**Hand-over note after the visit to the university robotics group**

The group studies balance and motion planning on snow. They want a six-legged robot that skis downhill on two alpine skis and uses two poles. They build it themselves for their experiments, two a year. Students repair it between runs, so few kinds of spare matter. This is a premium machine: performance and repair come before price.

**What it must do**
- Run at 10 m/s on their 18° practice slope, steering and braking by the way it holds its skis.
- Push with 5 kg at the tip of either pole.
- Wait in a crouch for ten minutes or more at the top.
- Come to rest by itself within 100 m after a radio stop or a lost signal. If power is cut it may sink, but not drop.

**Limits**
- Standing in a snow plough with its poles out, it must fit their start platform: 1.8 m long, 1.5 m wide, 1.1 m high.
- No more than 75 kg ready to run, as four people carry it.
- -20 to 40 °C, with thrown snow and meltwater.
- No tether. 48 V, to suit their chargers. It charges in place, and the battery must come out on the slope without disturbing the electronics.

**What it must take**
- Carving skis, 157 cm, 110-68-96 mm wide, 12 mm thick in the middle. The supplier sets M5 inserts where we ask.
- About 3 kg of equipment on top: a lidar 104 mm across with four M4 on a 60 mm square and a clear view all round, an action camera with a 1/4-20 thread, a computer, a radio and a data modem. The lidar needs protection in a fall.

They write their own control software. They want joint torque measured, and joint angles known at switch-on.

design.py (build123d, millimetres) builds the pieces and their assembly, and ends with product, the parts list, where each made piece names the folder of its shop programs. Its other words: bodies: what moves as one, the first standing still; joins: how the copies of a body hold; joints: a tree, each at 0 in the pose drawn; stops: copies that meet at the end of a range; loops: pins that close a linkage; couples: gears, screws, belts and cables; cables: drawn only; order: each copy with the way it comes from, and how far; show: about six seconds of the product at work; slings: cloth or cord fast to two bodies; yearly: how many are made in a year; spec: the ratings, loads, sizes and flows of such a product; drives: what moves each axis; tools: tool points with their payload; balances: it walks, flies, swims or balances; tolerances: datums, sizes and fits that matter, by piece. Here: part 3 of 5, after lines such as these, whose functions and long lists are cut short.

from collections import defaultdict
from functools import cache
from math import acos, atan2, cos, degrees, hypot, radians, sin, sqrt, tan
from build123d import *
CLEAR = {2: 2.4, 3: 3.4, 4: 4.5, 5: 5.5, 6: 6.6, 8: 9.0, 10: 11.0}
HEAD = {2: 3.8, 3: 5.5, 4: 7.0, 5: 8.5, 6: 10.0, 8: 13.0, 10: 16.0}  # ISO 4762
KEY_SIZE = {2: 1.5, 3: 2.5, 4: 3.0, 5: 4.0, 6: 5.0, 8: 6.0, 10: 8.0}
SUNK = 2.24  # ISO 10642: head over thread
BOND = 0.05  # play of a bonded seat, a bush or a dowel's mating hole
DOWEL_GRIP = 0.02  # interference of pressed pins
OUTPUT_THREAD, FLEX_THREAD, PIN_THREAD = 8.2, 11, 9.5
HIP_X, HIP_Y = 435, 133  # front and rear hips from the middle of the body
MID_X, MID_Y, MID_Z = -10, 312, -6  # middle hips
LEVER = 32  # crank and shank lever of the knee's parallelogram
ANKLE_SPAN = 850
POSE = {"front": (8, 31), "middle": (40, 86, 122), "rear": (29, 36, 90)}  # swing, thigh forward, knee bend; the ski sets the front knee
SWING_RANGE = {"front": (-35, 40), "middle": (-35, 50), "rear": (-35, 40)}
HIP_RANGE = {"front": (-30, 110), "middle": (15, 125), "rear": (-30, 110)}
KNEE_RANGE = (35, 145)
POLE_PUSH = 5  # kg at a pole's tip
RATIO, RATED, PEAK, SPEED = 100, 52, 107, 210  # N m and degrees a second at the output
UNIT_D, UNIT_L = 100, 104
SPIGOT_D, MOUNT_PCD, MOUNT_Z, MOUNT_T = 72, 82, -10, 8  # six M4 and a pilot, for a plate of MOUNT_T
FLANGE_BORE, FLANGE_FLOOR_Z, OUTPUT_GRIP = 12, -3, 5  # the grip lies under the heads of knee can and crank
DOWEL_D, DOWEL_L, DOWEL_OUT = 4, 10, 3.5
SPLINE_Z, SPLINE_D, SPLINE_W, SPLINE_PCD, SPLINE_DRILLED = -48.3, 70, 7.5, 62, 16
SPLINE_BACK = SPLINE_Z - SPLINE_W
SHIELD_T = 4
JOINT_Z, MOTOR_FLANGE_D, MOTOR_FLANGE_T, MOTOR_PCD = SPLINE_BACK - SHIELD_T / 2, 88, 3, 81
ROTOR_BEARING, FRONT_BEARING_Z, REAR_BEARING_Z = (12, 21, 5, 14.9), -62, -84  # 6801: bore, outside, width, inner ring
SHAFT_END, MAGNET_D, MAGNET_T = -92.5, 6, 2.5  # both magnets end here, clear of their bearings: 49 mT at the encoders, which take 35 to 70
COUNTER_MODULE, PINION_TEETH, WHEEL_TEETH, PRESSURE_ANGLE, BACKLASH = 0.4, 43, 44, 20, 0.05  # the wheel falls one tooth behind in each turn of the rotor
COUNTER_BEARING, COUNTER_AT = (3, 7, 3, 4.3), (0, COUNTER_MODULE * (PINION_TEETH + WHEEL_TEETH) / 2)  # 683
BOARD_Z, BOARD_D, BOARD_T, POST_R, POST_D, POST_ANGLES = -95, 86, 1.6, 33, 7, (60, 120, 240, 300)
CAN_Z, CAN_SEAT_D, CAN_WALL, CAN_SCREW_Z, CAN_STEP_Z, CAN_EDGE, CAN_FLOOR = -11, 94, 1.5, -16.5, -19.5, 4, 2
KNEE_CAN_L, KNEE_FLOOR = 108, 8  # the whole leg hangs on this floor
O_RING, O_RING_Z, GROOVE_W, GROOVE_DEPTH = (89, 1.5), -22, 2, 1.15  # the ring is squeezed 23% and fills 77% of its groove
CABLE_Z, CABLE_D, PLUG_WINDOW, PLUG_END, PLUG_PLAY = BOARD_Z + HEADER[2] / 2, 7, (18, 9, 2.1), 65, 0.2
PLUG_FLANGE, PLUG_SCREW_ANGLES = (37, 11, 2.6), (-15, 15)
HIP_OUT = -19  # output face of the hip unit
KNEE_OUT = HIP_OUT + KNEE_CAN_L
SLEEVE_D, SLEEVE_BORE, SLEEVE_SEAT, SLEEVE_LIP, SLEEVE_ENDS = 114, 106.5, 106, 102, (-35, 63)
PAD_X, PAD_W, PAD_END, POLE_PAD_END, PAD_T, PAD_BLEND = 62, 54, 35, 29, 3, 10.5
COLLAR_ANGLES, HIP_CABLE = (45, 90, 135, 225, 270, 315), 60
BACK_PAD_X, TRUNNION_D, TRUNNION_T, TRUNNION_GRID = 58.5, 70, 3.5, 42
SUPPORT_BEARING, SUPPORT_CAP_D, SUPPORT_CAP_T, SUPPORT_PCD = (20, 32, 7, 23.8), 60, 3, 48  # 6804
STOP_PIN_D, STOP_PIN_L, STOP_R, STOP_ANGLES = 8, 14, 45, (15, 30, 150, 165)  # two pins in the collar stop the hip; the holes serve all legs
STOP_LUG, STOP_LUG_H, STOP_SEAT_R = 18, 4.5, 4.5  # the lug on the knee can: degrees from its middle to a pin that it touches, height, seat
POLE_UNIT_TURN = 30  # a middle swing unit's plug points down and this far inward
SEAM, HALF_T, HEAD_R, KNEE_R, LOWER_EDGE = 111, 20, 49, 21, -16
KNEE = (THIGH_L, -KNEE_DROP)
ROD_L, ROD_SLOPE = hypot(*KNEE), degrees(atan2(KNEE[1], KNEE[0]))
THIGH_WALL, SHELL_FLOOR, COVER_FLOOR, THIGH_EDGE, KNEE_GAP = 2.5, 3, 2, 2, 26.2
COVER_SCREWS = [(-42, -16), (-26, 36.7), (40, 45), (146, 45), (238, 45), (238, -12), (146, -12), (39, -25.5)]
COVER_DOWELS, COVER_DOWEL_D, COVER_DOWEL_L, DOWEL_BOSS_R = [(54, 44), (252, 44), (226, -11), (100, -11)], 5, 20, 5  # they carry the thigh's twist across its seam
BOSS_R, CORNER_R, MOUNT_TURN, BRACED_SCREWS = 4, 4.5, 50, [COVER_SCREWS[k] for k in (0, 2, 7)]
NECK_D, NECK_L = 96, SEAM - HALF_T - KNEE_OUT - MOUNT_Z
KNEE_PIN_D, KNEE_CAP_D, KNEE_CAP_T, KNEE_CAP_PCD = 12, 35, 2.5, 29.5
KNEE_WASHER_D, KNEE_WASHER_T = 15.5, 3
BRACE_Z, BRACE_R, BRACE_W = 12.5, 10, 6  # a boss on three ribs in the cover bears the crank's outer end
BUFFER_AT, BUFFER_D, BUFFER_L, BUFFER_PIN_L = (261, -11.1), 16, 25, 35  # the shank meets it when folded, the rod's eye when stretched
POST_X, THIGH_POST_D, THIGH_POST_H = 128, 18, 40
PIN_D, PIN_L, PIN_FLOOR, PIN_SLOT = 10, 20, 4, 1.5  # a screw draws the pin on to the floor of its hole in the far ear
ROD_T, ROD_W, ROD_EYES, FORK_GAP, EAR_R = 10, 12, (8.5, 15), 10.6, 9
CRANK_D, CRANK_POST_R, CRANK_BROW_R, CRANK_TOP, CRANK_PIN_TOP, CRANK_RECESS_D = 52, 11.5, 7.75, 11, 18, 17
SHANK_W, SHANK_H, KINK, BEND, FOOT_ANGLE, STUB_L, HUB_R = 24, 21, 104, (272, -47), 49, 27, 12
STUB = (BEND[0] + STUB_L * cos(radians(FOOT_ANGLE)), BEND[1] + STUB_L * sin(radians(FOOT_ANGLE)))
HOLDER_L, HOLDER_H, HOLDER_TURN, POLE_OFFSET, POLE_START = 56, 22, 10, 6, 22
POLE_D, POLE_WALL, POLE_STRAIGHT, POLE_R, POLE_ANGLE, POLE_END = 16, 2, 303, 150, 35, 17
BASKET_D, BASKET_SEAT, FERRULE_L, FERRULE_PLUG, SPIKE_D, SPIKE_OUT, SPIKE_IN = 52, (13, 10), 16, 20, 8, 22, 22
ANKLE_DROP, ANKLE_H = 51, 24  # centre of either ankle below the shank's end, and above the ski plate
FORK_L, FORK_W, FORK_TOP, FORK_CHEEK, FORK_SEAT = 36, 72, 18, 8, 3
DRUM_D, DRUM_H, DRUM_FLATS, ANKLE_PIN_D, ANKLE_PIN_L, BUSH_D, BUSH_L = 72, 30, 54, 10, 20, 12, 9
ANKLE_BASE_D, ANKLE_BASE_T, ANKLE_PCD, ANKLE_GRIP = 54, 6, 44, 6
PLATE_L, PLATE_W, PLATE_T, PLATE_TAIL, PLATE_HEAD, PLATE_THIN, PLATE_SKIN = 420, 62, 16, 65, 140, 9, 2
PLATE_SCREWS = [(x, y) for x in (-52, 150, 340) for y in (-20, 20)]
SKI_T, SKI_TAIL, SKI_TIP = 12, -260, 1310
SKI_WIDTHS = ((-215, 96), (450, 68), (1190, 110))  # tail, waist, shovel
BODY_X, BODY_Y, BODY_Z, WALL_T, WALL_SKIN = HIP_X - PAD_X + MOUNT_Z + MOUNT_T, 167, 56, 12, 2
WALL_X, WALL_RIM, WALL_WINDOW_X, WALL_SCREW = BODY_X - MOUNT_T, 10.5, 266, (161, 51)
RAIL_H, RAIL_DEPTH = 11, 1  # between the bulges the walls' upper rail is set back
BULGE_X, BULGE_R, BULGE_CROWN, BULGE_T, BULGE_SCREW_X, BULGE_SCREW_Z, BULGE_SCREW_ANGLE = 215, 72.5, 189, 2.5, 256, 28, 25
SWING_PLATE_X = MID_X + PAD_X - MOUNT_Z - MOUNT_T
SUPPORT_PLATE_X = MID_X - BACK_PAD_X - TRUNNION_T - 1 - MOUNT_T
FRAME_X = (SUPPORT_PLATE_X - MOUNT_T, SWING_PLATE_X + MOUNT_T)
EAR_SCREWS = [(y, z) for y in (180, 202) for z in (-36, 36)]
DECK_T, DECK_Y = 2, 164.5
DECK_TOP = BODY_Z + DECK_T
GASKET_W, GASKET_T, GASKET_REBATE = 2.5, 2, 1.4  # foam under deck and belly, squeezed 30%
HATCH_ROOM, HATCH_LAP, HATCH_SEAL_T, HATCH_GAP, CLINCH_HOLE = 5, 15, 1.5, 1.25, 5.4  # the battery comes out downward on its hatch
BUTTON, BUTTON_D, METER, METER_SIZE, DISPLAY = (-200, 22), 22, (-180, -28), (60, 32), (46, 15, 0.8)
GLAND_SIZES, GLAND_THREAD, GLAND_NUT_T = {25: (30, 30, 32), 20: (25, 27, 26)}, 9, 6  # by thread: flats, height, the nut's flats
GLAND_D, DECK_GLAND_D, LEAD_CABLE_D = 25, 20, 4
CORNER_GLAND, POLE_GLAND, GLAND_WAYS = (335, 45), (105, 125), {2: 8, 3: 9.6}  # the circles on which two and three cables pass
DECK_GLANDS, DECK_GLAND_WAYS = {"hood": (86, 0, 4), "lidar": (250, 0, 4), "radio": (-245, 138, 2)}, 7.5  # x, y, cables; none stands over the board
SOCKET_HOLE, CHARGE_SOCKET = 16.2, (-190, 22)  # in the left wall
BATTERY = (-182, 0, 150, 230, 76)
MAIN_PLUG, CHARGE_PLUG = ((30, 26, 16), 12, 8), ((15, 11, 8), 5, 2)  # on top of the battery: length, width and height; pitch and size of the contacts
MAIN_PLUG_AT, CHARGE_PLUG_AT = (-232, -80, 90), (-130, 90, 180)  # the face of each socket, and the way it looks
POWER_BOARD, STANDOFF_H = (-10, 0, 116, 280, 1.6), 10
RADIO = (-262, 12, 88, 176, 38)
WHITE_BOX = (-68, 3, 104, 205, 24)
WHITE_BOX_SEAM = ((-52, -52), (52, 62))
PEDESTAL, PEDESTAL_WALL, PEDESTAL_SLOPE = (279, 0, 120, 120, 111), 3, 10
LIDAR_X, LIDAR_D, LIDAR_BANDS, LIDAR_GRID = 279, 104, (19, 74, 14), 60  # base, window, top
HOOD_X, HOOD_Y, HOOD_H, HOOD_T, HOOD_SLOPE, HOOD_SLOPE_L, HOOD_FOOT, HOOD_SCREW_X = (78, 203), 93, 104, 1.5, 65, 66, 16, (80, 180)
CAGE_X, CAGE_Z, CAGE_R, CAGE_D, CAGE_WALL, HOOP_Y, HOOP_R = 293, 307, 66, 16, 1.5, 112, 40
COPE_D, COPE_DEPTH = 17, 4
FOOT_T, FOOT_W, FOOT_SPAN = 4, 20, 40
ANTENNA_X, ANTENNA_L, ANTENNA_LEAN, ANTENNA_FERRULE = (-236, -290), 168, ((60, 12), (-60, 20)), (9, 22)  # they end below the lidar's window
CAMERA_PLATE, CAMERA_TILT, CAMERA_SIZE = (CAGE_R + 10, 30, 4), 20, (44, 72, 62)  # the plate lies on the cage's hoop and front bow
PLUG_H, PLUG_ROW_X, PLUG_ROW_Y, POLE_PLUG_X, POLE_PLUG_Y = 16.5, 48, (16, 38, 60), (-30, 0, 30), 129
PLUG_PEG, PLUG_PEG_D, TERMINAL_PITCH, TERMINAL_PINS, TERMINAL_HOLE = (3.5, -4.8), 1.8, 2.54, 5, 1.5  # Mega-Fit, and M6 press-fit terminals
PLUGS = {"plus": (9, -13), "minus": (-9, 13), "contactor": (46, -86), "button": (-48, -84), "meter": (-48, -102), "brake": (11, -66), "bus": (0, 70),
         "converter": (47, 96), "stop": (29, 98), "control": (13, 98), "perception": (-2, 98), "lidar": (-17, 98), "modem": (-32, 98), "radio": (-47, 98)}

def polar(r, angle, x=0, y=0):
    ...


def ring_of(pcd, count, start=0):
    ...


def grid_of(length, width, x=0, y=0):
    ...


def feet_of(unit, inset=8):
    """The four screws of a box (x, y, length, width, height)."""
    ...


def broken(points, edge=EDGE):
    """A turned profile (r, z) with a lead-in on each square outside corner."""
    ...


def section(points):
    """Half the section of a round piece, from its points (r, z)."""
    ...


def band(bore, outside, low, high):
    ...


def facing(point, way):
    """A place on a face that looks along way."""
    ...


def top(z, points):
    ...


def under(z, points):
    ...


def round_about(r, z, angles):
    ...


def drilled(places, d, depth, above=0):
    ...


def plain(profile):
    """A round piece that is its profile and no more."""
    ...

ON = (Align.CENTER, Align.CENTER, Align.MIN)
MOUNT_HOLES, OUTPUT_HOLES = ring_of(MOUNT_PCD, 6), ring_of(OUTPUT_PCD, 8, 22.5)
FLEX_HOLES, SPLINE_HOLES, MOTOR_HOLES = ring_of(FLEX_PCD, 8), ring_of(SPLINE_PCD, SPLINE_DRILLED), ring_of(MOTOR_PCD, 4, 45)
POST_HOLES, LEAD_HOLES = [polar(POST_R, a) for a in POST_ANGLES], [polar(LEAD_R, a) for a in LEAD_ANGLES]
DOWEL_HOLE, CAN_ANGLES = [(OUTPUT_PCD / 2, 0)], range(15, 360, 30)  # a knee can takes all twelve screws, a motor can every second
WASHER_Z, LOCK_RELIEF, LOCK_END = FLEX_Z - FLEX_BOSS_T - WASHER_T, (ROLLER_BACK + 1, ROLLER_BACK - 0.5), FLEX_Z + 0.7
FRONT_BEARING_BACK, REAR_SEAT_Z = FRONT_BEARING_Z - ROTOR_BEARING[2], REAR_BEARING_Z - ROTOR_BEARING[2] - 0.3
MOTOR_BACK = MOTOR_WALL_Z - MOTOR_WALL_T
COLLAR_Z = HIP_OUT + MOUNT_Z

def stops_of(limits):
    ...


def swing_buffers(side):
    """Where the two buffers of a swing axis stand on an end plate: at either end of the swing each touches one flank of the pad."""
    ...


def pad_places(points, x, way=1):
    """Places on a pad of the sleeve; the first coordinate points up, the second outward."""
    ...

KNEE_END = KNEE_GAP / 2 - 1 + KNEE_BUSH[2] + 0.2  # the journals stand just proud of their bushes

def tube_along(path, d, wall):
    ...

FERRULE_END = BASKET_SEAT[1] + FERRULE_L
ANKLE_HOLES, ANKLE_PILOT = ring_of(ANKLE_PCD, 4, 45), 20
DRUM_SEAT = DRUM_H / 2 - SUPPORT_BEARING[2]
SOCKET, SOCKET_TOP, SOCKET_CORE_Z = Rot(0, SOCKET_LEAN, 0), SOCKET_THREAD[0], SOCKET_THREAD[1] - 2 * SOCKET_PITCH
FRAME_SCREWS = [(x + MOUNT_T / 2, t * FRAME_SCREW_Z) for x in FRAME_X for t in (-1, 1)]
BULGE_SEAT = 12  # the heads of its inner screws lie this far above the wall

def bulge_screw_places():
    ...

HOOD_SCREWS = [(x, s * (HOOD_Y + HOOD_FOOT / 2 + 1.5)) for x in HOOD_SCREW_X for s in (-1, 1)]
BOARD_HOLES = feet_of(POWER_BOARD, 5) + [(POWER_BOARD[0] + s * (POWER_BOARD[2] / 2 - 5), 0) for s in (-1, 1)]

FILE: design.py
def make_power_board():
    x, y, length, width, thickness = POWER_BOARD
    with BuildPart() as board:
        Box(length, width, thickness, align=ON)
        drilled(top(thickness, [(u - x, v - y) for u, v in BOARD_HOLES]), 3.2, thickness)
        with BuildSketch():
            with Locations(*[Pos(p) for row in PLUG_ROW_Y for p in grid_of(2 * PLUG_ROW_X, 2 * row)],
                           *[Pos(u, s * POLE_PLUG_Y) * Rot(0, 0, 90 + 90 * s) for u in POLE_PLUG_X for s in (-1, 1)]):
                with Locations(PLUG_PEG):
                    Circle(PLUG_PEG_D / 2)
            with Locations(PLUGS["plus"], PLUGS["minus"]):
                with GridLocations(TERMINAL_PITCH, TERMINAL_PITCH, TERMINAL_PINS, TERMINAL_PINS):
                    Circle(TERMINAL_HOLE / 2)
        extrude(amount=thickness, mode=Mode.SUBTRACT)
    return board.part


# ================================================================ deck equipment
def centred(unit):
    return feet_of((0, 0, *unit[2:]))


def make_pedestal():
    """Carries the lidar; open below, for its cable."""
    _, _, length, width, height = PEDESTAL
    with BuildPart() as box:
        Box(length, width, height, align=ON)
        chamfer(box.edges().filter_by(Axis.Y).group_by(Axis.Z)[-1].sort_by(Axis.X)[-1], PEDESTAL_SLOPE)
        fillet(box.edges().filter_by(Axis.Z).group_by(Axis.X)[0], 4)
        Box(length - 2 * PEDESTAL_WALL, width - 2 * PEDESTAL_WALL, height - PEDESTAL_SLOPE, align=ON, mode=Mode.SUBTRACT)
        with Locations(*centred(PEDESTAL)):
            Box(12, 12, 16, align=ON)
        drilled(under(0, centred(PEDESTAL)), 5, 10)
        drilled(top(height, grid_of(LIDAR_GRID, LIDAR_GRID, LIDAR_X - PEDESTAL[0])), CLEAR[4], PEDESTAL_SLOPE)
        drilled(top(height, [(LIDAR_X - PEDESTAL[0], 0)]), 40, PEDESTAL_SLOPE)
        drilled([facing((PEDESTAL_SOCKET[0], -width / 2, PEDESTAL_SOCKET[1]), (0, -1, 0))], SOCKET_HOLE, PEDESTAL_WALL)
        boss = facing((PEDESTAL_BOSS[0], -width / 2 - 2, PEDESTAL_BOSS[1]), (0, -1, 0))
        with Locations(boss):
            Cylinder(4.5, 2, align=(Align.CENTER, Align.CENTER, Align.MAX))
        drilled([boss], 4, 3)
    return box.part


PEDESTAL_SOCKET, PEDESTAL_BOSS = (-42, 84), (-14, 78)
HOOD_R, HOOD_FRONT, HOOD_LIP = 2, 77, 8  # inside bend radius; the front ends above the deck, for air; the sides wrap round the back


def hood_side():
    """Corners (x, z) of a side of the hood, from its top rear corner round to its top front corner."""
    knee = polar(HOOD_SLOPE_L, 180 + HOOD_SLOPE, HOOD_X[0], HOOD_H - HOOD_R - HOOD_T)
    return [(HOOD_X[0], HOOD_H - HOOD_R - HOOD_T), knee, (knee[0], HOOD_R + HOOD_T), (HOOD_X[1], HOOD_R + HOOD_T), (HOOD_X[1], HOOD_H - HOOD_R - HOOD_T)]


def make_hood():
    """Folded from one sheet: top, two sides with feet and lips, the sloping back and a front."""
    out, back = HOOD_R + HOOD_T, hood_side()[1][0]
    with BuildPart() as hood:
        with Locations((sum(HOOD_X) / 2, 0, HOOD_H - HOOD_T)):
            Box(HOOD_X[1] - HOOD_X[0], 2 * (HOOD_Y - out), HOOD_T, align=ON)
        with BuildSketch(Plane.XZ.offset(-HOOD_Y)):
            Polygon(*hood_side(), align=None)
        extrude(amount=HOOD_T, dir=(0, -1, 0))
        for x0, x1, y, z, corner in ((*HOOD_X, HOOD_Y - out, HOOD_H - out, (Align.MIN, Align.MIN)), (back, HOOD_X[1], HOOD_Y + HOOD_R, out, (Align.MAX, Align.MAX))):
            with BuildSketch(Plane.YZ.offset(x0)):
                with Locations((y, z)):
                    Circle(out)
                    Circle(HOOD_R, mode=Mode.SUBTRACT)
                    Rectangle(out, out, align=corner, mode=Mode.INTERSECT)
            extrude(amount=x1 - x0)
        with Locations((back, HOOD_Y + HOOD_R, 0)):
            Box(HOOD_X[1] - back, HOOD_FOOT - HOOD_R, HOOD_T, align=Align.MIN)
        run, fall = polar(1, 180 + HOOD_SLOPE)
        with BuildSketch(Plane((HOOD_X[0], HOOD_Y - out, HOOD_H - out), x_dir=(0, 1, 0), z_dir=(run, 0, fall))):
            Circle(out)
            Circle(HOOD_R, mode=Mode.SUBTRACT)
            Rectangle(out, out, align=(Align.MIN, Align.MAX), mode=Mode.INTERSECT)
            with Locations((0, -HOOD_R)):
                Rectangle(HOOD_LIP, HOOD_T, align=Align.MAX)
        extrude(amount=HOOD_SLOPE_L)
        mirror(about=Plane.XZ)
        for x, way, angle, length, lip in ((HOOD_X[0], -1, HOOD_SLOPE, HOOD_SLOPE_L, HOOD_LIP), (HOOD_X[1], 1, 90, HOOD_FRONT, 0)):
            end = 90 - way * angle
            with BuildSketch(Plane.XZ):
                with BuildLine():
                    arcs = [CenterArc((x, HOOD_H - out), r, 90, -way * angle) for r in (HOOD_R, out)]
                    tips = [polar(length, end - way * 90, a.position_at(1).X, a.position_at(1).Y) for a in arcs]
                    Polyline(arcs[0] @ 1, *tips, arcs[1] @ 1)
                    Line(arcs[0] @ 0, arcs[1] @ 0)
                make_face()
            extrude(amount=HOOD_Y - out - lip - 1, both=True)
        drilled(top(HOOD_T, HOOD_SCREWS), CLEAR[4], HOOD_T)
    return hood.part


CAGE_H = CAGE_Z - DECK_TOP - FOOT_T  # the ring's middle above the feet
BOW_GAP = 3.5  # degrees from the hoop to a bow's ends
COPE_AT = (COPE_D - CAGE_D) / 2


def make_cage_hoop():
    with BuildLine() as path:
        FilletPolyline((0, -HOOP_Y, 0), (0, -HOOP_Y, CAGE_H), (0, HOOP_Y, CAGE_H), (0, HOOP_Y, 0), radius=HOOP_R)
    return tube_along(path.wire(), CAGE_D, CAGE_WALL)


def make_cage_bow():
    """Half of the ring; its ends are coped to the hoop, which lies along y."""
    with BuildLine() as path:
        CenterArc((0, 0), CAGE_R, BOW_GAP - 90, 180 - 2 * BOW_GAP)
    with BuildPart() as bow:
        add(tube_along(path.wire(), CAGE_D, CAGE_WALL))
        drilled([facing((-COPE_AT, 2 * CAGE_R, 0), (0, 1, 0))], COPE_D, 4 * CAGE_R)
    return bow.part


def make_cage_post():
    with BuildPart() as post:
        revolve(section(band(CAGE_D - 2 * CAGE_WALL, CAGE_D, 0, CAGE_H - CAGE_D / 2 + COPE_DEPTH)), Axis.Z)
        drilled([facing((0, CAGE_D, CAGE_H + COPE_AT), (0, 1, 0))], COPE_D, 2 * CAGE_D)
    return post.part


def make_cage_foot():
    with BuildPart() as foot:
        with BuildSketch():
            SlotCenterToCenter(FOOT_SPAN, FOOT_W)
            with Locations(*ring_of(FOOT_SPAN, 2)):
                Circle(CLEAR[4] / 2, mode=Mode.SUBTRACT)
            Circle(3, mode=Mode.SUBTRACT)  # vents the tube
        extrude(amount=FOOT_T)
    return foot.part


def make_box(unit, r=4):
    """A bought unit in a case, with four M4 in its underside."""
    with BuildPart() as case:
        with BuildSketch():
            RectangleRounded(unit[2], unit[3], r)
        extrude(amount=unit[4])
        chamfer(case.faces().sort_by(Axis.Z)[-1].edges(), 1.5)
        drilled(under(0, centred(unit)), 4, 9.5)
    return case.part


def pack_socket(at):
    """The foot of a socket's face on the battery; it looks along x."""
    return Pos(at[0] - BATTERY[0], at[1] - BATTERY[1], BATTERY[4]) * Rot(0, 0, at[2])


def pack_contacts(size, pitch):
    return [facing((0, s * pitch / 2, size[2] / 2), (1, 0, 0)) for s in (-1, 1)]

def make_battery():
    with BuildPart() as pack:
        add(make_box(BATTERY))
        for (size, pitch, d), at in ((MAIN_PLUG, MAIN_PLUG_AT), (CHARGE_PLUG, CHARGE_PLUG_AT)):
            with Locations(pack_socket(at)):
                Box(*size, align=(Align.MAX, Align.CENTER, Align.MIN))
            drilled([pack_socket(at) * place for place in pack_contacts(size, pitch)], d, size[0] / 2)
    return pack.part


def make_pack_plug(size, pitch, d):
    """Its two sprung contacts grip in the battery's socket."""
    with BuildPart() as plug:
        with Locations((0, 0, size[2] / 2)):
            Box(size[0], size[1] - 1, size[2] - 1, align=(Align.MIN, Align.CENTER, Align.CENTER))
        fillet(plug.edges().filter_by(Axis.X), size[2] / 4)
        with Locations(*pack_contacts(size, pitch)):
            Cylinder((d + DOWEL_GRIP) / 2, size[0] / 2 - 1, align=(Align.CENTER, Align.CENTER, Align.MAX))
    return plug.part


RADIO_SOCKET_Z, RADIO_SOCKET_L, SPARE_SOCKET_X = 20, 8, -254


def make_radio():
    x, _, length, width, height = RADIO
    with BuildPart() as radio:
        add(make_box(RADIO))
        with Locations((0, 0, height - 7)):
            with GridLocations(7, 0, 11, 1):
                Box(4, width, 7, align=ON, mode=Mode.SUBTRACT)
        with BuildSketch(Plane.XZ.offset(width / 2)):  # SMA sockets
            with Locations(*[(a - x, RADIO_SOCKET_Z) for a in (*ANTENNA_X, SPARE_SOCKET_X)]):
                Circle(3.175)
        extrude(amount=RADIO_SOCKET_L)
    return radio.part


def make_socket_cap():
    """Screws on the radio's spare socket, whose end is z = 0."""
    return plain(broken([(3.175, -6), (5.5, -6), (5.5, 3), (0, 3), (0, 0), (3.175, 0)], 1))


def make_antenna_elbow():
    """Screws on an SMA socket along -z; the whip's knuckle is at the origin."""
    with BuildPart() as elbow:
        revolve(section(broken([(3.175, -24), (5, -24), (5, -12), (4, -12), (4, -6), (0, -6), (0, -16), (3.175, -16)])), Axis.Z)
        Sphere(6.5)
    return elbow.part


def make_antenna_whip():
    low, high = ANTENNA_FERRULE
    with BuildPart() as whip:
        revolve(section([(0, 0), (5.5, 0), (6.5, low), (5.5, low), (5.5, high), (6.5, high), (6.5, 50), (3.5, 110), (2.6, ANTENNA_L - 1), (1.5, ANTENNA_L), (0, ANTENNA_L)]), Axis.Z)
        Sphere(6.5, mode=Mode.SUBTRACT)
    return whip.part


def make_antenna_ferrule():
    """A ring in the whip's groove, just above its knuckle."""
    return plain(broken(band(11, 14, *ANTENNA_FERRULE)))


def make_white_box():
    with BuildPart() as box:
        with BuildSketch():
            RectangleRounded(*WHITE_BOX[2:4], 14)
        extrude(amount=WHITE_BOX[4])
        fillet(box.faces().sort_by(Axis.Z)[-1].edges(), 7)
        fillet(box.faces().sort_by(Axis.Z)[0].edges(), 4)
        with Locations((10, WHITE_BOX[3] / 2 - 22, WHITE_BOX[4] - 0.6)):  # display
            Box(30, 14, 1, align=ON, mode=Mode.SUBTRACT)
        seam = Vector(WHITE_BOX_SEAM[1]) - Vector(WHITE_BOX_SEAM[0])
        with Locations(Pos(*WHITE_BOX_SEAM[0], WHITE_BOX[4] - 1) * Rot(0, 0, degrees(atan2(seam.Y, seam.X)))):
            Box(seam.length, 2, 1, align=(Align.MIN, Align.CENTER, Align.MIN), mode=Mode.SUBTRACT)
    return box.part


def make_lidar_band(k):
    with BuildPart() as drum:
        low = sum(LIDAR_BANDS[:k])
        profile = band(0, LIDAR_D - (k == 1), low, low + LIDAR_BANDS[k])
        revolve(section(profile if k == 1 else broken(profile, 1.5)), Axis.Z)
        if k == 0:
            drilled(under(0, grid_of(LIDAR_GRID, LIDAR_GRID)), 4, 9)
    return drum.part


def make_camera_plate():
    """Welded on top of the cage's hoop and front bow."""
    with BuildPart() as plate:
        with BuildSketch():
            RectangleRounded(*CAMERA_PLATE[:2], 6)
            Circle(3.5, mode=Mode.SUBTRACT)
        extrude(amount=CAMERA_PLATE[2])
    return plate.part


def make_camera_screw():
    """1/4-20, from below; the plate's underside is z = 0."""
    end = CAMERA_PLATE[2] + 4
    return plain(broken([(0, -7), (9, -7), (9, 0), (3.175, 0), (3.175, end), (0, end)]))


def make_camera():
    """An action camera in its case, on a finger mount with a 1/4-20 socket at the origin; it looks along +x."""
    depth, width, height = CAMERA_SIZE
    with BuildPart() as camera:
        Cylinder(11, 12, align=ON)
        with Locations((0, 0, 22)):
            Cylinder(9, 16, rotation=(90, 0, 0))
            Cylinder(5.5, 50, rotation=(90, 0, 0))
            Box(16, 15, 24)
        with Locations(Pos(0, 0, 22) * Rot(0, CAMERA_TILT, 0) * Pos(0, 0, 9)):
            case = Box(depth, width, height, align=ON, mode=Mode.PRIVATE)
        add(case.solid().fillet(7, case.edges()))
        with Locations(Pos(0, 0, 22) * Rot(0, CAMERA_TILT, 0)):
            with Locations((depth / 2, 14, height - 12)):
                Box(12, 30, 30)
            with Locations((0, 0, height + 9)):
                Box(depth - 10, 34, 6)
            with Locations(facing((0, -width / 2, 30), (0, -1, 0))):  # side button
                Cylinder(5, 6)
            with Locations((8 - depth / 2, 0, 9 + height / 2), (13 - depth / 2, 0, 9 + height / 2)):  # the rims of the door and its seat
                Box(2.5, width + 3, height - 14)
        drilled(under(0, [(0, 0)]), 6.35, 5)
    return camera.part


def make_button():
    """Stainless push button for a 22 mm hole; the panel's face is z = 0."""
    return plain([(0, 1.2), (7, 1.2), (7, 0.8), (8.5, 0.8), (8.5, 2), (11.5, 2), (12.5, 0), (BUTTON_D / 2, 0), (BUTTON_D / 2, -18), (9, -18), (9, -30), (0, -30)])


def make_panel_nut(d, flats, thickness=3):
    with BuildPart() as nut:
        with BuildSketch():
            RegularPolygon(flats / 2, 6, major_radius=False)
            Circle(d / 2, mode=Mode.SUBTRACT)
        extrude(amount=thickness)
    return nut.part


def make_panel_socket():
    """M16 panel socket with its cap; the panel's face is z = 0."""
    with BuildPart() as socket:
        revolve(section(broken([(0, 9), (7, 9), (7, 12), (9, 12), (9, 3), (12, 3), (12, 0), (8, 0), (8, -14), (0, -14)])), Axis.Z)
        with Locations((0, 0, 9)):  # the cap's grip
            Box(15, 3, 2.5, align=ON)
    return socket.part


def make_meter():
    with BuildPart() as meter:
        with BuildSketch():
            RectangleRounded(*METER_SIZE, 2)
        extrude(amount=2)
        with BuildSketch():
            RectangleRounded(METER_SIZE[0] - 4.4, METER_SIZE[1] - 4.4, 3.5)
        extrude(amount=-14)
        with Locations((0, 0, -WALL_SKIN - 4)):  # catches
            Box(METER_SIZE[0] - 3, 8, 4, align=ON)
        with Locations((0, 3, 0.5)):  # the display lies behind the bezel's lip
            Box(*DISPLAY, align=ON, mode=Mode.SUBTRACT)
            Box(DISPLAY[0] - 2, DISPLAY[1] - 2, 2, align=ON, mode=Mode.SUBTRACT)
        with Locations((6, -10, 2), (17, -10, 2)):
            Cylinder(2.5, 1, align=ON)
    return meter.part


def make_meter_glass():
    with BuildPart() as glass:
        with Locations((0, 3, 0.5)):
            Box(*DISPLAY, align=ON)
    return glass.part


# ================================================================ standard parts
def make_screw(standard, m, length):
    """ISO 4762 cap, ISO 7380 button or ISO 10642 countersunk screw; the shank points to -z."""
    r, tip = m / 2, [(m / 2, 0.12 * m - length), (0.38 * m, -length), (0, -length)]
    head, high, key = {"ISO4762": ([(HEAD[m] / 2 - 0.1 * m, m), (HEAD[m] / 2, 0.9 * m), (HEAD[m] / 2, 0), (r, 0)], m, KEY_SIZE[m]),
                       "ISO7380": ([(0.42 * m, 0.55 * m), (0.8 * m, 0.33 * m), (0.95 * m, 0.08 * m), (0.95 * m, 0), (r, 0)], 0.55 * m, 0.62 * m),
                       "ISO10642": ([(SUNK * r, 0), (r, r - SUNK * r)], 0, 0.62 * m)}[standard]
    with BuildPart() as screw:
        revolve(section([(0, high), *head, *tip]), Axis.Z)
        with BuildSketch(Plane.XY.offset(high)):
            RegularPolygon(key / 2, 6, major_radius=False)
        extrude(amount=-0.4 * m, mode=Mode.SUBTRACT)
    return screw.part


def make_pin(d, length, edge=None):
    return plain(broken(band(0, d, 0, length), edge or 0.1 * d))


def make_inner_ring(bearing, edge=0.3):
    return plain(broken(band(bearing[0], bearing[3], 0, bearing[2]), edge))


def make_outer_ring(bearing, edge=0.3):
    return plain(broken(band(bearing[3] + 0.2, bearing[1], 0, bearing[2]), edge))


def make_bush(bore, outside, length, flange=None):
    """A wrapped bush as pressed in; a flange stands on z = 0, the body lies below."""
    if not flange:
        return plain(broken(band(bore, outside, -length, 0), 0.3))
    return plain([(bore / 2, 0.4), (bore / 2 + 0.6, 1), (flange / 2, 1), (flange / 2, 0), (outside / 2, 0), (outside / 2, 1.6 - length), (outside / 2 - 0.2, 1 - length), (bore / 2, 1 - length)])


def make_ankle_pin():
    """ISO 8735: a screw in its thread draws it out."""
    with BuildPart() as pin:
        add(make_pin(ANKLE_PIN_D, ANKLE_PIN_L))
        drilled(top(ANKLE_PIN_L, [(0, 0)]), 6, PIN_THREAD)
    return pin.part


def make_ankle_bush():
    bore = (ANKLE_PIN_D + BOND) / 2
    return plain([(bore, 0.95), (9, 0.95), (9, 0), (BUSH_D / 2, 0), (BUSH_D / 2, 1 - BUSH_L), (bore, 1 - BUSH_L)])


def gland_ways(count, d=GLAND_D):
    return ring_of(GLAND_WAYS[count], count, 90) if d == GLAND_D else ring_of(DECK_GLAND_WAYS, count, 180 / count)


def make_gland(count, d=GLAND_D):
    """Body, slit insert and dome nut, tightened; the panel's face is z = 0."""
    flats, high, _ = GLAND_SIZES[d]
    with BuildPart() as gland:
        revolve(section([(0, -GLAND_THREAD), (d / 2, -GLAND_THREAD), (d / 2, high - 7), (flats / 2 - 1, high - 7), (d / 2 - 2, high), (0, high)]), Axis.Z)
        for low, up in ((0, 7), (11, high - 7)):
            with BuildSketch(Plane.XY.offset(low)):
                RegularPolygon(flats / 2, 6, major_radius=False, rotation=30)
            extrude(amount=up - low)
        drilled(top(high, gland_ways(count, d)), CABLE_D if d == GLAND_D else LEAD_CABLE_D, high + GLAND_THREAD)
    return gland.part


def make_clinch_nut():
    return plain([(2, 2), (3.95, 2), (3.95, 0), (CLINCH_HOLE / 2, 0), (CLINCH_HOLE / 2, -0.9), (2, -0.9)])


def make_standoff():
    with BuildPart() as standoff:
        with BuildSketch():
            RegularPolygon(2.75, 6, major_radius=False)
            Circle(1.5, mode=Mode.SUBTRACT)
        extrude(amount=STANDOFF_H)
    return standoff.part


def make_lock_nut():
    """ISO 10511 M4."""
    with BuildPart() as nut:
        with BuildSketch():
            RegularPolygon(3.5, 6, major_radius=False)
        extrude(amount=3.2)
        Cylinder(3.3, 5, align=ON)
        Hole(2)
    return nut.part


# ================================================================ pose
SIDES = {"right": -1, "left": 1}
HIPS = {"front": (HIP_X, HIP_Y, 0, -1), "middle": (MID_X, MID_Y, MID_Z, 1), "rear": (-HIP_X, HIP_Y, 0, 1)}  # x, y, z, and the way to the swing unit
KNEE_CABLE = {"front": MOUNT_TURN - 60, "middle": MOUNT_TURN - 120, "rear": MOUNT_TURN - 120}  # the knee unit's cable leaves at this angle to the thigh
ANKLE = Pos(*polar(ANKLE_DROP, FOOT_ANGLE, *STUB)) * Rot(0, 0, FOOT_ANGLE) * Rot(0, -90, 0) * Rot(0, 0, 90)  # z up the shank, y across it
SKI_DROP = ANKLE_H + PLATE_T + SKI_T
FLIP = Rot(180, 0, 0)


def spot(place, *point):
    return (place * Pos(*point)).position


def way(place, *along):
    return (spot(place, *along) - place.position).normalized()


def leg_frames(station, side, swing, hip, bend):
    """Leg plane, thigh and shank in the body; in each, z points to the robot's right."""
    x, y, z, _ = HIPS[station]
    plane = Pos(x, side * y, z) * Rot(side * swing + 90, 0, 0)
    thigh = plane * Rot(0, 0, hip - 90)
    return plane, thigh, thigh * Pos(*KNEE, -side * SEAM) * Rot(0, 0, -bend)


def ankle_of(station, side, pose):
    return leg_frames(station, side, *pose)[2] * ANKLE


def front_bend(rear, swing, hip):
    """The front knee's bend at which both ankles of a side lie ANKLE_SPAN apart."""
    heel, low, high = ankle_of("rear", -1, rear).position, *KNEE_RANGE
    for _ in range(30):
        bend = (low + high) / 2
        low, high = (bend, high) if (ankle_of("front", -1, (swing, hip, bend)).position - heel).length > ANKLE_SPAN else (low, bend)
    return bend


def ski_frame(side, rear, front):
    """At the rear ankle: x along the ski, z up from it."""
    fork = ankle_of("rear", side, rear)
    along = ankle_of("front", side, front).position - fork.position
    up = along.cross(way(fork, 0, 1, 0))
    return Plane(fork.position, x_dir=along, z_dir=up if up.Z > 0 else -up).location


def stance():
    """The body's place, with the skis' inner edges on the floor."""
    ski = ski_frame(-1, POSE["rear"], POSE["front"])
    (tail, wide), _, (shovel, widest) = SKI_WIDTHS
    back, fore = spot(ski, tail, wide / 2, -SKI_DROP), spot(ski, shovel - 40, widest / 2 - 2, -SKI_DROP)
    pitch = Rot(0, degrees(atan2(fore.Z - back.Z, fore.X - back.X)), 0)
    return Pos(0, 0, -spot(pitch, *back).Z) * pitch


POSE["front"] = (*POSE["front"], front_bend(POSE["rear"], *POSE["front"]))
BODY = stance()

# ================================================================ places, bodies and order of assembly
PLACES, BODIES, SCREWS = defaultdict(list), defaultdict(list, frame=[]), {}
JOINS, JOINTS, STOPS, LOOPS, COUPLES, DRIVES, CABLES, SLINGS, TOOLS, ORDER = ([] for _ in range(10))
SCREW_NAMES = {"ISO4762": "Cap screw", "ISO7380": "Button screw", "ISO10642": "Countersunk screw"}
CAP, BUTTON_HEAD, SUNK_HEAD = SCREW_NAMES


def listed(vector):
    return [round(c, 4) for c in vector]


def copy(piece, place, body):
    PLACES[piece].append(place)
    BODIES[body].append(f"{piece}-{len(PLACES[piece])}")
    return BODIES[body][-1]


def step(steps, names, place, travel, along=(0, 0, 1)):
    """The copies come from along, in the frame place; a negative travel is from the other side."""
    steps.append({"put": names, "from": listed(way(place, *along) * (1 if travel > 0 else -1)), "travel": abs(travel)} if travel else {"put": names})


def put(steps, piece, place, body, travel=0, along=(0, 0, 1), **joins):
    name = copy(piece, place, body)
    step(steps, [name], place, travel, along)
    JOINS.extend([name, other, how] for how, other in joins.items())
    return name


def put_group(steps, name, inner, place, travel, along=(0, 0, 1)):
    steps.append({"group": name, "steps": inner})
    step(steps, ["@" + name], place, travel, along)


def put_all(steps, piece, frame, places, body, travel):
    """Copies that come in along their own axes; those that lie alike go in at one step."""
    alike = defaultdict(list)
    for place in places:
        alike[tuple(round(c, 3) for c in way(place, 0, 0, 1))].append(frame * place)
    names = []
    for group in alike.values():
        names += [copy(piece, place, body) for place in group]
        step(steps, names[-len(group):], group[0], travel)
    return names


def screws(steps, standard, m, length, frame, places, body, room=0, locked=True):
    """The robot shakes, so screws are bought with a locking patch, unless a lock nut holds them."""
    piece = f"{SCREW_NAMES[standard]} M{m}x{length}" + ", thread lock" * locked
    SCREWS[piece] = f"{standard} M{m}x{length}"
    return put_all(steps, piece, frame, places, body, length + room + 5)


def bearing(steps, kind, place, inner, outer, travel, shaft=None, seat=None):
    """Both rings of a bearing, each on its body."""
    rings = [copy(f"{kind} inner ring", place, inner), copy(f"{kind} outer ring", place, outer)]
    step(steps, rings, place, travel)
    JOINS.extend([ring, other, how] for ring, other, how in zip(rings, (shaft, seat), ("press", "glue")) if other)
    return rings


def hinge(name, on, moves, place, axis, limits=None, now=0):
    JOINTS.append({"name": name, "type": "hinge", "on": on, "moves": moves, "at": listed(place.position), "axis": listed(axis)})
    if limits:
        JOINTS[-1]["range"] = [round(end - now, 1) for end in limits]


def stop_at(joint, angle, now, *between):
    STOPS.append({"joint": joint, "at": round(angle - now, 1), "between": list(between)})


def drive_core(joint, case, output, on, moves, axis, limits, now):
    """A drive unit without its can, and its joint. case and output are the frames of its two sides."""
    rotor, counter, steps, spindle, motor, train, driver = f"{joint} rotor", f"{joint} counter", [], [], [], [], []
    housing = put(steps, "Gear housing", case, on)
    put(steps, "Can ring", case * Pos(0, 0, O_RING_Z), on, -45)
    put(steps, "Torque gauge", case, on, 30, (*polar(1, 30), 0), glue=housing)
    rings = bearing(steps, "Output bearing", case, moves, on, 25)
    nut = put(steps, "Ring nut", case, on, 15)
    flange = put(steps, "Output flange", output, moves, 35)
    put(steps, "Output seal", case, on, 15, press=nut)
    put(steps, "Output dowel", output * Pos(*DOWEL_HOLE[0], DOWEL_OUT - DOWEL_L), moves, 12, press=flange)
    put(steps, "Bearing nut", output, moves, -40)
    flexspline = put(steps, "Flexspline", output, moves, -40)
    put(steps, "Flexspline washer", output, moves, -30)
    screws(steps, CAP, 5, 16, output, under(WASHER_Z, FLEX_HOLES), moves, 25)
    put(steps, "Circular spline", case, on, -15)

    shaft = put(spindle, "Rotor shaft", case, rotor)
    magnets = put(spindle, "Motor rotor", case, rotor, 40, glue=shaft)
    put(spindle, "Encoder magnet", case * Pos(0, 0, SHAFT_END), rotor, -8, glue=shaft)
    bearing(spindle, "Rotor bearing", case * Pos(0, 0, REAR_BEARING_Z - ROTOR_BEARING[2]), rotor, on, -12, shaft)
    pinion = put(spindle, "Counter pinion", case * Rot(0, 0, 90), rotor, -8, press=shaft)
    rings = bearing(spindle, "Rotor bearing", case * Pos(0, 0, FRONT_BEARING_BACK), rotor, on, 25, shaft)
    put(spindle, "Bearing shield", case, on, 25, glue=rings[1])
    put(spindle, "Wave key", case, rotor, 40, (1, 0, 0))
    spindle[-1] = {"put": spindle[-1]["put"], "path": [listed(way(case, 1, 0, 0) * 2), listed(way(case, 0, 0, 1) * 20)]}
    wave = put(spindle, "Wave generator", case, rotor, 20)
    put(spindle, "End washer", case * Pos(0, 0, SPLINE_Z), rotor, 5)
    screws(spindle, CAP, 3, 8, case, top(SPLINE_Z + 1, [(0, 0)]), rotor)
    put_group(steps, f"{joint} spindle", spindle, case, -25)
    screws(steps, CAP, 3, 18, case, under(SPLINE_BACK - SHIELD_T, SPLINE_HOLES), on, 35)

    shell = put(motor, "Motor housing", case, on)
    stator = [copy("Motor stator", case, on), copy("Motor windings", case, on)]
    step(motor, stator, case, 45)
    JOINS.append([stator[0], shell, "glue"])
    put_group(steps, f"{joint} motor", motor, case, -45)
    screws(steps, CAP, 3, 8, case, under(JOINT_Z - MOTOR_FLANGE_T, MOTOR_HOLES), on, 35)
    arbor = case * Pos(*COUNTER_AT) * Rot(0, 0, 180 / WHEEL_TEETH - 90)
    wheel = put(train, "Counter wheel", arbor, counter)
    put(train, "Encoder magnet", arbor * Pos(0, 0, SHAFT_END), counter, -8, glue=wheel)
    rings = bearing(train, "Counter bearing", arbor * Pos(0, 0, MOTOR_BACK), counter, on, 8, seat=shell)
    JOINS.append([rings[0], wheel, "glue"])
    put_group(steps, counter, train, case, -10)
    board = put(driver, "Driver board", case * Pos(0, 0, BOARD_Z - BOARD_T), on, solder=stator[1])
    put(driver, "Unit header", case, on, 10, solder=board)
    put_group(steps, f"{joint} driver", driver, case, -10)
    screws(steps, BUTTON_HEAD, 3, 6, case, under(BOARD_Z - BOARD_T, POST_HOLES), on)

    # The range is the controller's. The two encoders read alike again only after 44 rotor turns, 158 degrees of the joint, so its angle is known at switch-on; it is zeroed once.
    hinge(joint, on, moves, case, axis, limits, now)
    hinge(rotor, on, rotor, case, axis)
    hinge(counter, on, counter, arbor, axis)
    COUPLES.append({"follows": rotor, "drive": joint, "ratio": -RATIO, "between": [wave, flexspline], "unit": True})
    COUPLES.append({"follows": counter, "drive": rotor, "ratio": -PINION_TEETH / WHEEL_TEETH, "between": [wheel, pinion]})
    DRIVES.append({"joint": joint, "by": [stator[0], magnets], "rated": RATED, "peak": PEAK, "speed": SPEED, "brake": False})
    return steps


def close_can(steps, case, body, angles=CAN_ANGLES[::2]):
    screws(steps, SUNK_HEAD, 4, 10, case, round_about(UNIT_D / 2, CAN_SCREW_Z, angles), body)


def plug_in(steps, case, body, piece="Plug shell"):
    put(steps, "Unit plug", case, body, 20, (1, 0, 0))
    put(steps, piece, case, body, 25, (1, 0, 0))
    screws(steps, SUNK_HEAD, 3, 8, case, round_about(UNIT_D / 2 + PLUG_FLANGE[2], CABLE_Z, PLUG_SCREW_ANGLES), body)


def pin_rod(steps, place, body):
    """place: on the pin's axis, on the face of the ear that takes the screw, with z into the fork."""
    put(steps, "Rod pin", place * Pos(0, 0, PIN_FLOOR), body, 25)
    screws(steps, SUNK_HEAD, 6, 12, place, under(0, [(0, 0)]), body)

class Leg:
    """The frames of one leg, and the steps that build it."""

    def __init__(self, hand, station):
        self.hand, self.station, self.name, self.side = hand, station, f"{hand} {station}", SIDES[hand]
        self.swing, self.hip, self.bend = POSE[station]
        self.plane, self.thigh, self.shank = (BODY * frame for frame in leg_frames(station, self.side, *POSE[station]))
        x, y, z, self.pad = HIPS[station]
        self.pole, self.upright = station == "middle", self.side * self.pad < 0
        self.sleeve = self.outward(self.plane, 0, 90 - 90 * self.pad)
        at, toward = (x + self.pad * PAD_X, self.side * y, z), (-self.pad, 0, 0)
        down, inward = polar(1, POLE_UNIT_TURN if self.pole else 90)
        self.swing_case = BODY * Plane(at, x_dir=(0, -self.side * inward, -down), z_dir=toward).location
        self.hip_case = self.sleeve * Pos(0, 0, HIP_OUT) * Rot(0, 0, -HIP_CABLE if self.upright else HIP_CABLE)
        self.knee_case = self.outward(self.thigh, KNEE_OUT, KNEE_CABLE[station])

    def body(self, link):
        return f"{self.name} {link}"

    def outward(self, frame, level, angle=0, at=(0, 0)):
        """A frame on the hip axis, or beside it, whose z points away from the body."""
        return frame * Plane((*at, -self.side * level), x_dir=(*polar(1, angle), 0), z_dir=(0, 0, -self.side)).location

    def swing_unit(self, steps, stop):
        self.swing_stop = stop
        output = Plane(self.swing_case.position, x_dir=way(self.plane, 0, 1, 0), z_dir=way(self.swing_case, 0, 0, 1)).location
        unit = drive_core(self.body("swing"), self.swing_case, output, "frame", self.body("hip"), way(BODY, self.side, 0, 0), SWING_RANGE[self.station], self.swing)
        put(unit, "Black motor can" if self.pole else "Motor can", self.swing_case, "frame", -UNIT_L)
        close_can(unit, self.swing_case, "frame")
        put_group(steps, self.body("swing unit"), unit, self.swing_case, -20)
        screws(steps, CAP, 4, 12, self.swing_case, top(MOUNT_Z + MOUNT_T - 4, MOUNT_HOLES), "frame")
        plug_in(steps, self.swing_case, "frame")

    def put_sleeve(self, steps):
        piece = f"Pole sleeve {self.hand}" if self.pole else "Hip sleeve A" if self.upright else "Hip sleeve B"
        name = put(steps, piece, self.sleeve, self.body("hip"), -20, (1, 0, 0))
        screws(steps, CAP, 5, 10, self.sleeve, pad_places(OUTPUT_HOLES, PAD_X - PAD_T, -1), self.body("hip"), SLEEVE_D)
        for angle in stops_of(SWING_RANGE[self.station]):
            stop_at(self.body("swing"), angle, self.swing, name, self.swing_stop)

    def put_outrigger(self, steps):
        """The middle hip hangs between two plates beside the body."""
        front, back = (BODY * Plane((x + MOUNT_T, self.side * MID_Y, MID_Z), x_dir=(0, self.side, 0), z_dir=(-1, 0, 0)).location for x in (SWING_PLATE_X, SUPPORT_PLATE_X))
        ears, inner = [(y - MID_Y, z) for y, z in EAR_SCREWS], []
        self.swing_unit(inner, put(inner, f"Swing plate {self.hand}", front, "frame"))
        self.put_sleeve(inner)
        pad = self.sleeve * Plane((-BACK_PAD_X, 0, 0), x_dir=(0, 1, 0), z_dir=(-1, 0, 0)).location
        trunnion = put(inner, "Trunnion", pad, self.body("hip"), 10)
        screws(inner, SUNK_HEAD, 4, 10, pad, top(TRUNNION_T, grid_of(TRUNNION_GRID, TRUNNION_GRID)), self.body("hip"))
        put(inner, "Support plate", back, "frame", 15)
        bearing(inner, "Support bearing", back * Pos(0, 0, MOUNT_T - SUPPORT_BEARING[2]), self.body("hip"), "frame", 12, trunnion)
        put(inner, "Support cap", back * Pos(0, 0, MOUNT_T), "frame", 8)
        screws(inner, CAP, 3, 10, back, top(MOUNT_T + SUPPORT_CAP_T, ring_of(SUPPORT_PCD, 6)), "frame")
        put_group(steps, self.body("outrigger"), inner, front, 60, (1, 0, 0))
        screws(steps, CAP, 5, 16, front, under(-MOUNT_T, ears), "frame")
        screws(steps, CAP, 5, 16, back, top(2 * MOUNT_T, ears), "frame")

    def put_drums(self, steps):
        """The hip unit carries the knee unit on its output; the two slide into the sleeve as one."""
        hip, thigh, across = self.body("hip"), self.body("thigh"), way(self.plane, 0, 0, 1)
        output, collar, ring = self.knee_case * Pos(0, 0, -KNEE_CAN_L), self.sleeve * Pos(0, 0, COLLAR_Z), []
        self.crank = self.outward(self.thigh, KNEE_OUT, 180 - self.bend + 90 * self.side)
        drums = drive_core(hip, self.hip_case, output, hip, thigh, across, HIP_RANGE[self.station], self.hip)
        put(drums, "Motor can", self.hip_case, hip, -UNIT_L)
        close_can(drums, self.hip_case, hip)
        name, pins = put(ring, "Hip collar", collar, hip), {}
        for angle, lug in zip(stops_of(HIP_RANGE[self.station]), (-STOP_LUG, STOP_LUG)):
            place = self.outward(self.thigh, COLLAR_Z, KNEE_CABLE[self.station] + 180 + angle - self.hip + lug) * Pos(STOP_R, 0)
            pins[angle] = put(ring, "Stop pin", place, hip, 15, press=name)
        put_group(drums, self.body("collar"), ring, collar, 20)
        screws(drums, CAP, 4, 12, self.hip_case, top(MOUNT_Z + MOUNT_T - 4, MOUNT_HOLES), hip)
        can = put(drums, "Knee can", self.knee_case, thigh, 10)
        screws(drums, CAP, 5, 12, output, top(OUTPUT_GRIP, OUTPUT_HOLES), thigh, KNEE_CAN_L)
        core = drive_core(self.body("knee crank"), self.knee_case, self.crank, thigh, self.body("crank"), -across, KNEE_RANGE, self.bend)
        put_group(drums, self.body("knee unit"), core, self.knee_case, UNIT_L)
        close_can(drums, self.knee_case, thigh, CAN_ANGLES)
        put_group(steps, self.body("drums"), drums, self.sleeve, 2 * UNIT_L)
        screws(steps, SUNK_HEAD, 4, 10, self.sleeve, round_about(SLEEVE_D / 2, COLLAR_Z + MOUNT_T / 2, COLLAR_ANGLES), hip)
        plug_in(steps, self.hip_case, hip)
        plug_in(steps, self.knee_case, thigh, "Angled plug shell")  # through the sleeve's slot
        for angle, pin in pins.items():
            stop_at(hip, angle, self.hip, can, pin)

    def put_linkage(self, steps, link):
        """Crank, rod and shank are pinned together on the bench, and go into the thigh as one."""
        crank, rod, shank = (self.body(name) for name in ("crank", "rod", "pole" if self.pole else "shank"))
        mid, inner, eyes = SEAM - KNEE_OUT, [], []
        arm = put(inner, "Crank", self.crank, crank)
        put(inner, "Rod pin", self.crank * Pos(0, 0, mid + CRANK_PIN_TOP - PIN_L), crank, 20, glue=arm)
        bar = put(eyes, "Knee rod", link, rod)
        JOINS.extend([name, bar, "press"] for name in put_all(eyes, "Rod bush", link, top(ROD_T / 2, [(0, 0), (ROD_L, 0)]), rod, 15))
        put_group(inner, rod, eyes, self.crank, 30, (0, 1, 0))
        pin_rod(inner, self.crank * Pos(0, LEVER, mid - SHANK_W / 2), crank)
        lower = self.put_pole(inner) if self.pole else put(inner, "Shank", self.shank, shank, 40, (1, 0, 0))
        pin_rod(inner, self.shank * Pos(-LEVER, 0, -SHANK_W / 2), shank)
        put_group(steps, self.body("linkage"), inner, self.crank, 45)
        screws(steps, CAP, 5, 12, self.crank, top(OUTPUT_GRIP, OUTPUT_HOLES), crank, 35)
        return bar, lower

    def put_limb(self, steps):
        thigh, crank, rod, shank = (self.body(link) for link in ("thigh", "crank", "rod", "pole" if self.pole else "shank"))
        seam, out, lever = self.thigh * Pos(0, 0, -self.side * SEAM), -self.side, polar(LEVER, 180 - self.bend)
        across, far = way(self.plane, 0, 0, 1), (KNEE[0] + lever[0], KNEE[1] + lever[1])
        link, near, outer = seam * Pos(*lever) * Rot(0, 0, ROD_SLOPE), [], []
        put(steps, "Thigh neck", self.knee_case * Pos(0, 0, MOUNT_Z), thigh, 20)
        shell = put(near, f"Thigh shell {self.hand}", seam, thigh)
        put(near, "Knee bush", self.outward(seam, -KNEE_GAP / 2, at=KNEE), thigh, 25, press=shell)
        JOINS.extend([name, shell, "press"] for name in put_all(near, "Cover dowel", seam, [self.outward(Pos(), -COVER_DOWEL_L / 2, at=p) for p in COVER_DOWELS], thigh, COVER_DOWEL_L))
        put_group(steps, self.body("shell"), near, seam, 15 * out)
        screws(steps, CAP, 4, 25, self.knee_case, top(MOUNT_Z + NECK_L + SHELL_FLOOR, MOUNT_HOLES), thigh)
        bar, lower = self.put_linkage(steps, link)
        put(steps, "Buffer pin", self.outward(seam, -BUFFER_PIN_L / 2, at=BUFFER_AT), thigh, 35)
        buffer = put(steps, "Knee buffer", self.outward(seam, -BUFFER_L / 2, at=BUFFER_AT), thigh, 35)
        cover = put(outer, f"Thigh cover {self.hand}", seam, thigh)
        put(outer, "Knee bush", self.outward(seam, KNEE_GAP / 2, at=KNEE) * FLIP, thigh, 25, press=cover)
        put(outer, "Crank bush", self.outward(seam, BRACE_Z) * FLIP, thigh, 25, press=cover)
        put_group(steps, self.body("cover"), outer, seam, 30 * out)
        screws(steps, CAP, 3, 25, seam, [self.outward(Pos(), HALF_T - 3, at=p) for p in COVER_SCREWS], thigh)
        put(steps, "Knee pin", seam * Pos(*KNEE), shank, 45 * out)
        for face in (seam * Pos(*KNEE), seam * Pos(*KNEE) * FLIP):
            put(steps, "Knee journal", face, shank, 12)
            put(steps, "Knee cap", face * Pos(0, 0, HALF_T), thigh, 6)
            screws(steps, CAP, 2, 6, face, top(HALF_T + KNEE_CAP_T, ring_of(KNEE_CAP_PCD, 6)), thigh)
            put(steps, "Knee washer", face * Pos(0, 0, KNEE_END), shank, 8)
            screws(steps, SUNK_HEAD, 5, 12, face, top(KNEE_END + KNEE_WASHER_T, [(0, 0)]), shank)
        if self.pole:
            put(steps, "Thigh post", seam * facing((POST_X, HEAD_R, self.side * HALF_T / 2), (0, 1, 0)), thigh, 12)
        for angle, name in zip(stops_of(KNEE_RANGE), (bar, lower)):
            stop_at(self.body("knee crank"), angle, self.bend, name, buffer)

        hinge(rod, crank, rod, link, across)
        hinge(self.body("knee"), thigh, shank, self.shank, -across)
        LOOPS.append({"between": [rod, shank], "at": listed(spot(seam, *far)), "axis": listed(across)})

    def put_pole(self, steps):
        body, inner, tip, holder = self.body("pole"), [], [], self.shank * Rot(0, 0, -HOLDER_TURN)
        start = holder * Pos(POLE_START, POLE_OFFSET)
        end = start * Pos(POLE_STRAIGHT, POLE_R) * Rot(0, 0, POLE_ANGLE) * Pos(POLE_END, -POLE_R) * Rot(0, 90, 0)
        name = put(inner, "Pole holder", holder, body)
        tube = put(inner, "Pole tube", start, body, 45, (1, 0, 0), glue=name)
        ferrule = put(tip, "Pole ferrule", end, body, glue=tube)
        put(tip, "Pole basket", end, body, -35, press=ferrule)
        spike = put(tip, "Pole spike", end * Pos(0, 0, FERRULE_END), body, 30, glue=ferrule)
        put_group(inner, self.body("tip"), tip, end, 25)
        put_group(steps, body, inner, self.shank, 40, (1, 0, 0))
        TOOLS.append({"on": spike, "at": listed(spot(end, 0, 0, FERRULE_END + SPIKE_OUT)), "payload_kg": POLE_PUSH})
        return name


def put_ski(steps, hand, rear, front):
    """A universal joint under the rear shank, a ball joint under the front one."""
    side, ski, cross = SIDES[hand], f"{hand} ski", f"{hand} ankle cross"
    heel = BODY * ski_frame(side, POSE["rear"], POSE["front"])
    toe, fork, stud = heel * Pos(ANKLE_SPAN, 0, 0), rear.shank * ANKLE, front.shank * ANKLE
    up, across = way(heel, 0, 0, 1), way(fork, 0, 1, 0)
    drum = Plane(heel.position, x_dir=across.cross(up), z_dir=up).location
    yoke = put(steps, "Ankle fork", fork, rear.body("shank"), -10)
    screws(steps, CAP, 10, 20, fork, under(ANKLE_DROP + FORK_SEAT - FORK_TOP + 10, [(0, 0)]), rear.body("shank"), 10)

    def put_plate(steps, piece, ankle, turn):
        plate = ankle * Pos(0, 0, SKI_T - SKI_DROP) * Rot(0, 0, turn)
        put(steps, "Ski plate", plate, ski)
        name = put(steps, piece, ankle, ski, 10)
        screws(steps, CAP, 4, 12, plate, under(PLATE_T - ANKLE_GRIP, ANKLE_HOLES), ski, PLATE_T)
        return plate, name

    ball, head, cap, socket = [], [], [], toe * SOCKET
    stem, axis = way(stud, 0, 0, 1), way(socket, 0, 0, 1)
    leaning = Plane(toe.position, x_dir=stem - up * stem.dot(up), z_dir=up).location
    toe_plate, _ = put_plate(ball, "Ball housing", toe, 180)
    put(ball, "Ball seat", socket, ski, 25)
    put(head, "Ball stud", stud, front.body("shank"))
    put(cap, "Ball cap", socket, ski)
    put(cap, "Ball ring", socket, ski, -15)
    put_group(head, f"{hand} ball cap", cap, stud, 80)
    head[-1]["turn"] = {"at": listed(toe.position), "axis": listed(axis.cross(stem).normalized()), "angle": round(stem.get_angle(axis), 2)}
    put_group(ball, f"{hand} ball", head, socket, 25)
    put_group(steps, f"{hand} ball joint", ball, stud, -25)  # the stud is screwed into the shank with thread lock, as are ring and bearing nuts, thigh posts and the ball's cap

    inner, base = [], []
    put(inner, "Ski", heel * Pos(0, 0, -SKI_DROP), ski)
    heel_plate, post = put_plate(base, "Ankle post", heel, 0)
    put_group(inner, f"{hand} ankle post", base, heel_plate, 10)
    screws(inner, CAP, 5, 12, heel_plate, top(4, PLATE_SCREWS), ski, PLATE_T)
    lower = bearing(inner, "Support bearing", drum * Pos(0, 0, -DRUM_H / 2), ski, cross, 40, post)
    hub = put(inner, "Ankle drum", drum, cross, 40, glue=lower[1])
    put(inner, "Ankle spacer", heel, ski, 30)
    bearing(inner, "Support bearing", drum * Pos(0, 0, DRUM_SEAT), ski, cross, 15, post, hub)
    put(inner, "Ankle washer", heel * Pos(0, 0, DRUM_H / 2), ski, 8)
    screws(inner, SUNK_HEAD, 6, 16, heel, top(DRUM_H / 2 + 4, [(0, 0)]), ski)
    flats = [facing((0, s * DRUM_FLATS / 2, 0), (0, s, 0)) for s in (-1, 1)]
    JOINS.extend([name, hub, "press"] for name in put_all(inner, "Ankle bush", drum, flats, cross, 12))
    put_group(steps, ski, inner, heel, -70)
    screws(steps, CAP, 5, 12, toe_plate, top(4, PLATE_SCREWS), ski, PLATE_T + ANKLE_H + ANKLE_DROP)
    pins = [facing((0, s * (FORK_W / 2 - ANKLE_PIN_L), 0), (0, s, 0)) for s in (-1, 1)]
    JOINS.extend([name, yoke, "press"] for name in put_all(steps, "Ankle pin", fork, pins, rear.body("shank"), 25))
    boot = copy("Ball boot", leaning, ski)
    steps.append({"put": [boot], "in_place": "opened"})
    clip = copy("Boot clip", toe, ski)
    steps.append({"put": [clip], "in_place": "opened"})
    JOINS.append([clip, boot, "clamp"])
    SLINGS.append([boot, ski, front.body("shank")])

    # Neither ankle turns all round: the two legs lead the ski. The ball uses 30 of its 46 degrees of tilt in skiing, and 43 as the robot sinks without power
    hinge(f"{hand} ankle pitch", rear.body("shank"), cross, fork, across)
    hinge(f"{hand} ankle yaw", cross, ski, heel, up)
    LOOPS.append({"type": "ball", "between": [ski, front.body("shank")], "at": listed(toe.position), "axis": listed(axis)})
    return stem.get_angle(up)


def bolt_down(steps, piece, unit, plate, body="frame"):
    """A unit on a plate whose upper face is z = 0, held by four screws from below."""
    name = put(steps, piece, plate * Pos(*unit[:2]), body, 20)
    screws(steps, BUTTON_HEAD, 4, 10, plate, under(-DECK_T, feet_of(unit)), body)
    return name


def bolt_through(steps, plate, points, thickness, room=0):
    screws(steps, BUTTON_HEAD, 4, 12, plate, top(thickness, points), "frame", room, locked=False)
    put_all(steps, "Lock nut", plate, under(-DECK_T, points), "frame", 12)


def put_trunk(steps, legs):
    walls = {hand: BODY * Plane((0, side * (BODY_Y - WALL_T), 0), x_dir=(-side, 0, 0), z_dir=(0, side, 0)).location for hand, side in SIDES.items()}
    walls["left"] *= Rot(0, 0, 180)
    face = walls["right"] * Pos(0, 0, WALL_T)
    wall = put(steps, "Side wall right", walls["right"], "frame")
    put(steps, "Power button", face * Pos(*BUTTON), "frame", 35)
    put(steps, "Button nut", face * Pos(*BUTTON, -WALL_SKIN) * FLIP, "frame", 35)
    meter = [copy(piece, face * Pos(*METER), "frame") for piece in ("Battery meter", "Meter display")]
    step(steps, meter, face, 20)
    JOINS.append([meter[0], wall, "snap"])
    for x in FRAME_X:
        put(steps, "Cross frame", BODY * Plane((x, 0, 0), x_dir=(0, 1, 0), z_dir=(1, 0, 0)).location, "frame", 70, (1, 0, 0))
    put(steps, "Side wall left", walls["left"], "frame", 70)
    socket = walls["left"] * Pos(CHARGE_SOCKET[0], -CHARGE_SOCKET[1], WALL_T)
    put(steps, "Charge socket", socket, "frame", 20)
    put(steps, "Socket nut", socket * Pos(0, 0, -WALL_SKIN) * FLIP, "frame", 20)
    for hand, place in walls.items():
        screws(steps, CAP, 3, 20, place, [Pos(x, y, WALL_T - RAIL_DEPTH * (SIDES[hand] * y < 0)) for x, y in FRAME_SCREWS], "frame")
    for station, end in (("front", 1), ("rear", -1)):
        plate, inner = BODY * Plane((end * WALL_X, 0, 0), x_dir=(0, end, 0), z_dir=(end, 0, 0)).location, []
        name = put(inner, "End plate", plate, "frame")
        for hand, side in SIDES.items():
            for at in swing_buffers(side * end):
                pin = put(inner, "Swing buffer pin", plate * Pos(*at), "frame", 15, press=name)
                buffer = put(inner, "Swing buffer", plate * Pos(*at, MOUNT_T), "frame", 15, glue=pin)
            legs[hand, station].swing_unit(inner, buffer)
        put_group(steps, f"{station} end", inner, plate, 120)
        screws(steps, CAP, 4, 12, plate, top(MOUNT_T - 4, grid_of(2 * WALL_SCREW[0], 2 * WALL_SCREW[1])), "frame")
    for hand in SIDES:
        legs[hand, "middle"].put_outrigger(steps)
    for side in SIDES.values():
        for end in (-1, 1):
            cover = BODY * Plane((end * BULGE_X, side * BODY_Y, 0), x_dir=(end, 0, 0), z_dir=(0, side, 0)).location
            put(steps, "Bulge cover", cover, "frame", 25)
            screws(steps, CAP, 3, 20, cover, top(BULGE_SEAT, [(BULGE_SCREW_X - BULGE_X, s * BULGE_SCREW_Z) for s in (-1, 1)]), "frame")
            screws(steps, SUNK_HEAD, 3, 8, cover, bulge_screw_places(), "frame")
    for place in (BODY, BODY * FLIP):
        put(steps, "Gasket", place * Pos(0, 0, BODY_Z - GASKET_REBATE), "frame", 10, glue=wall)
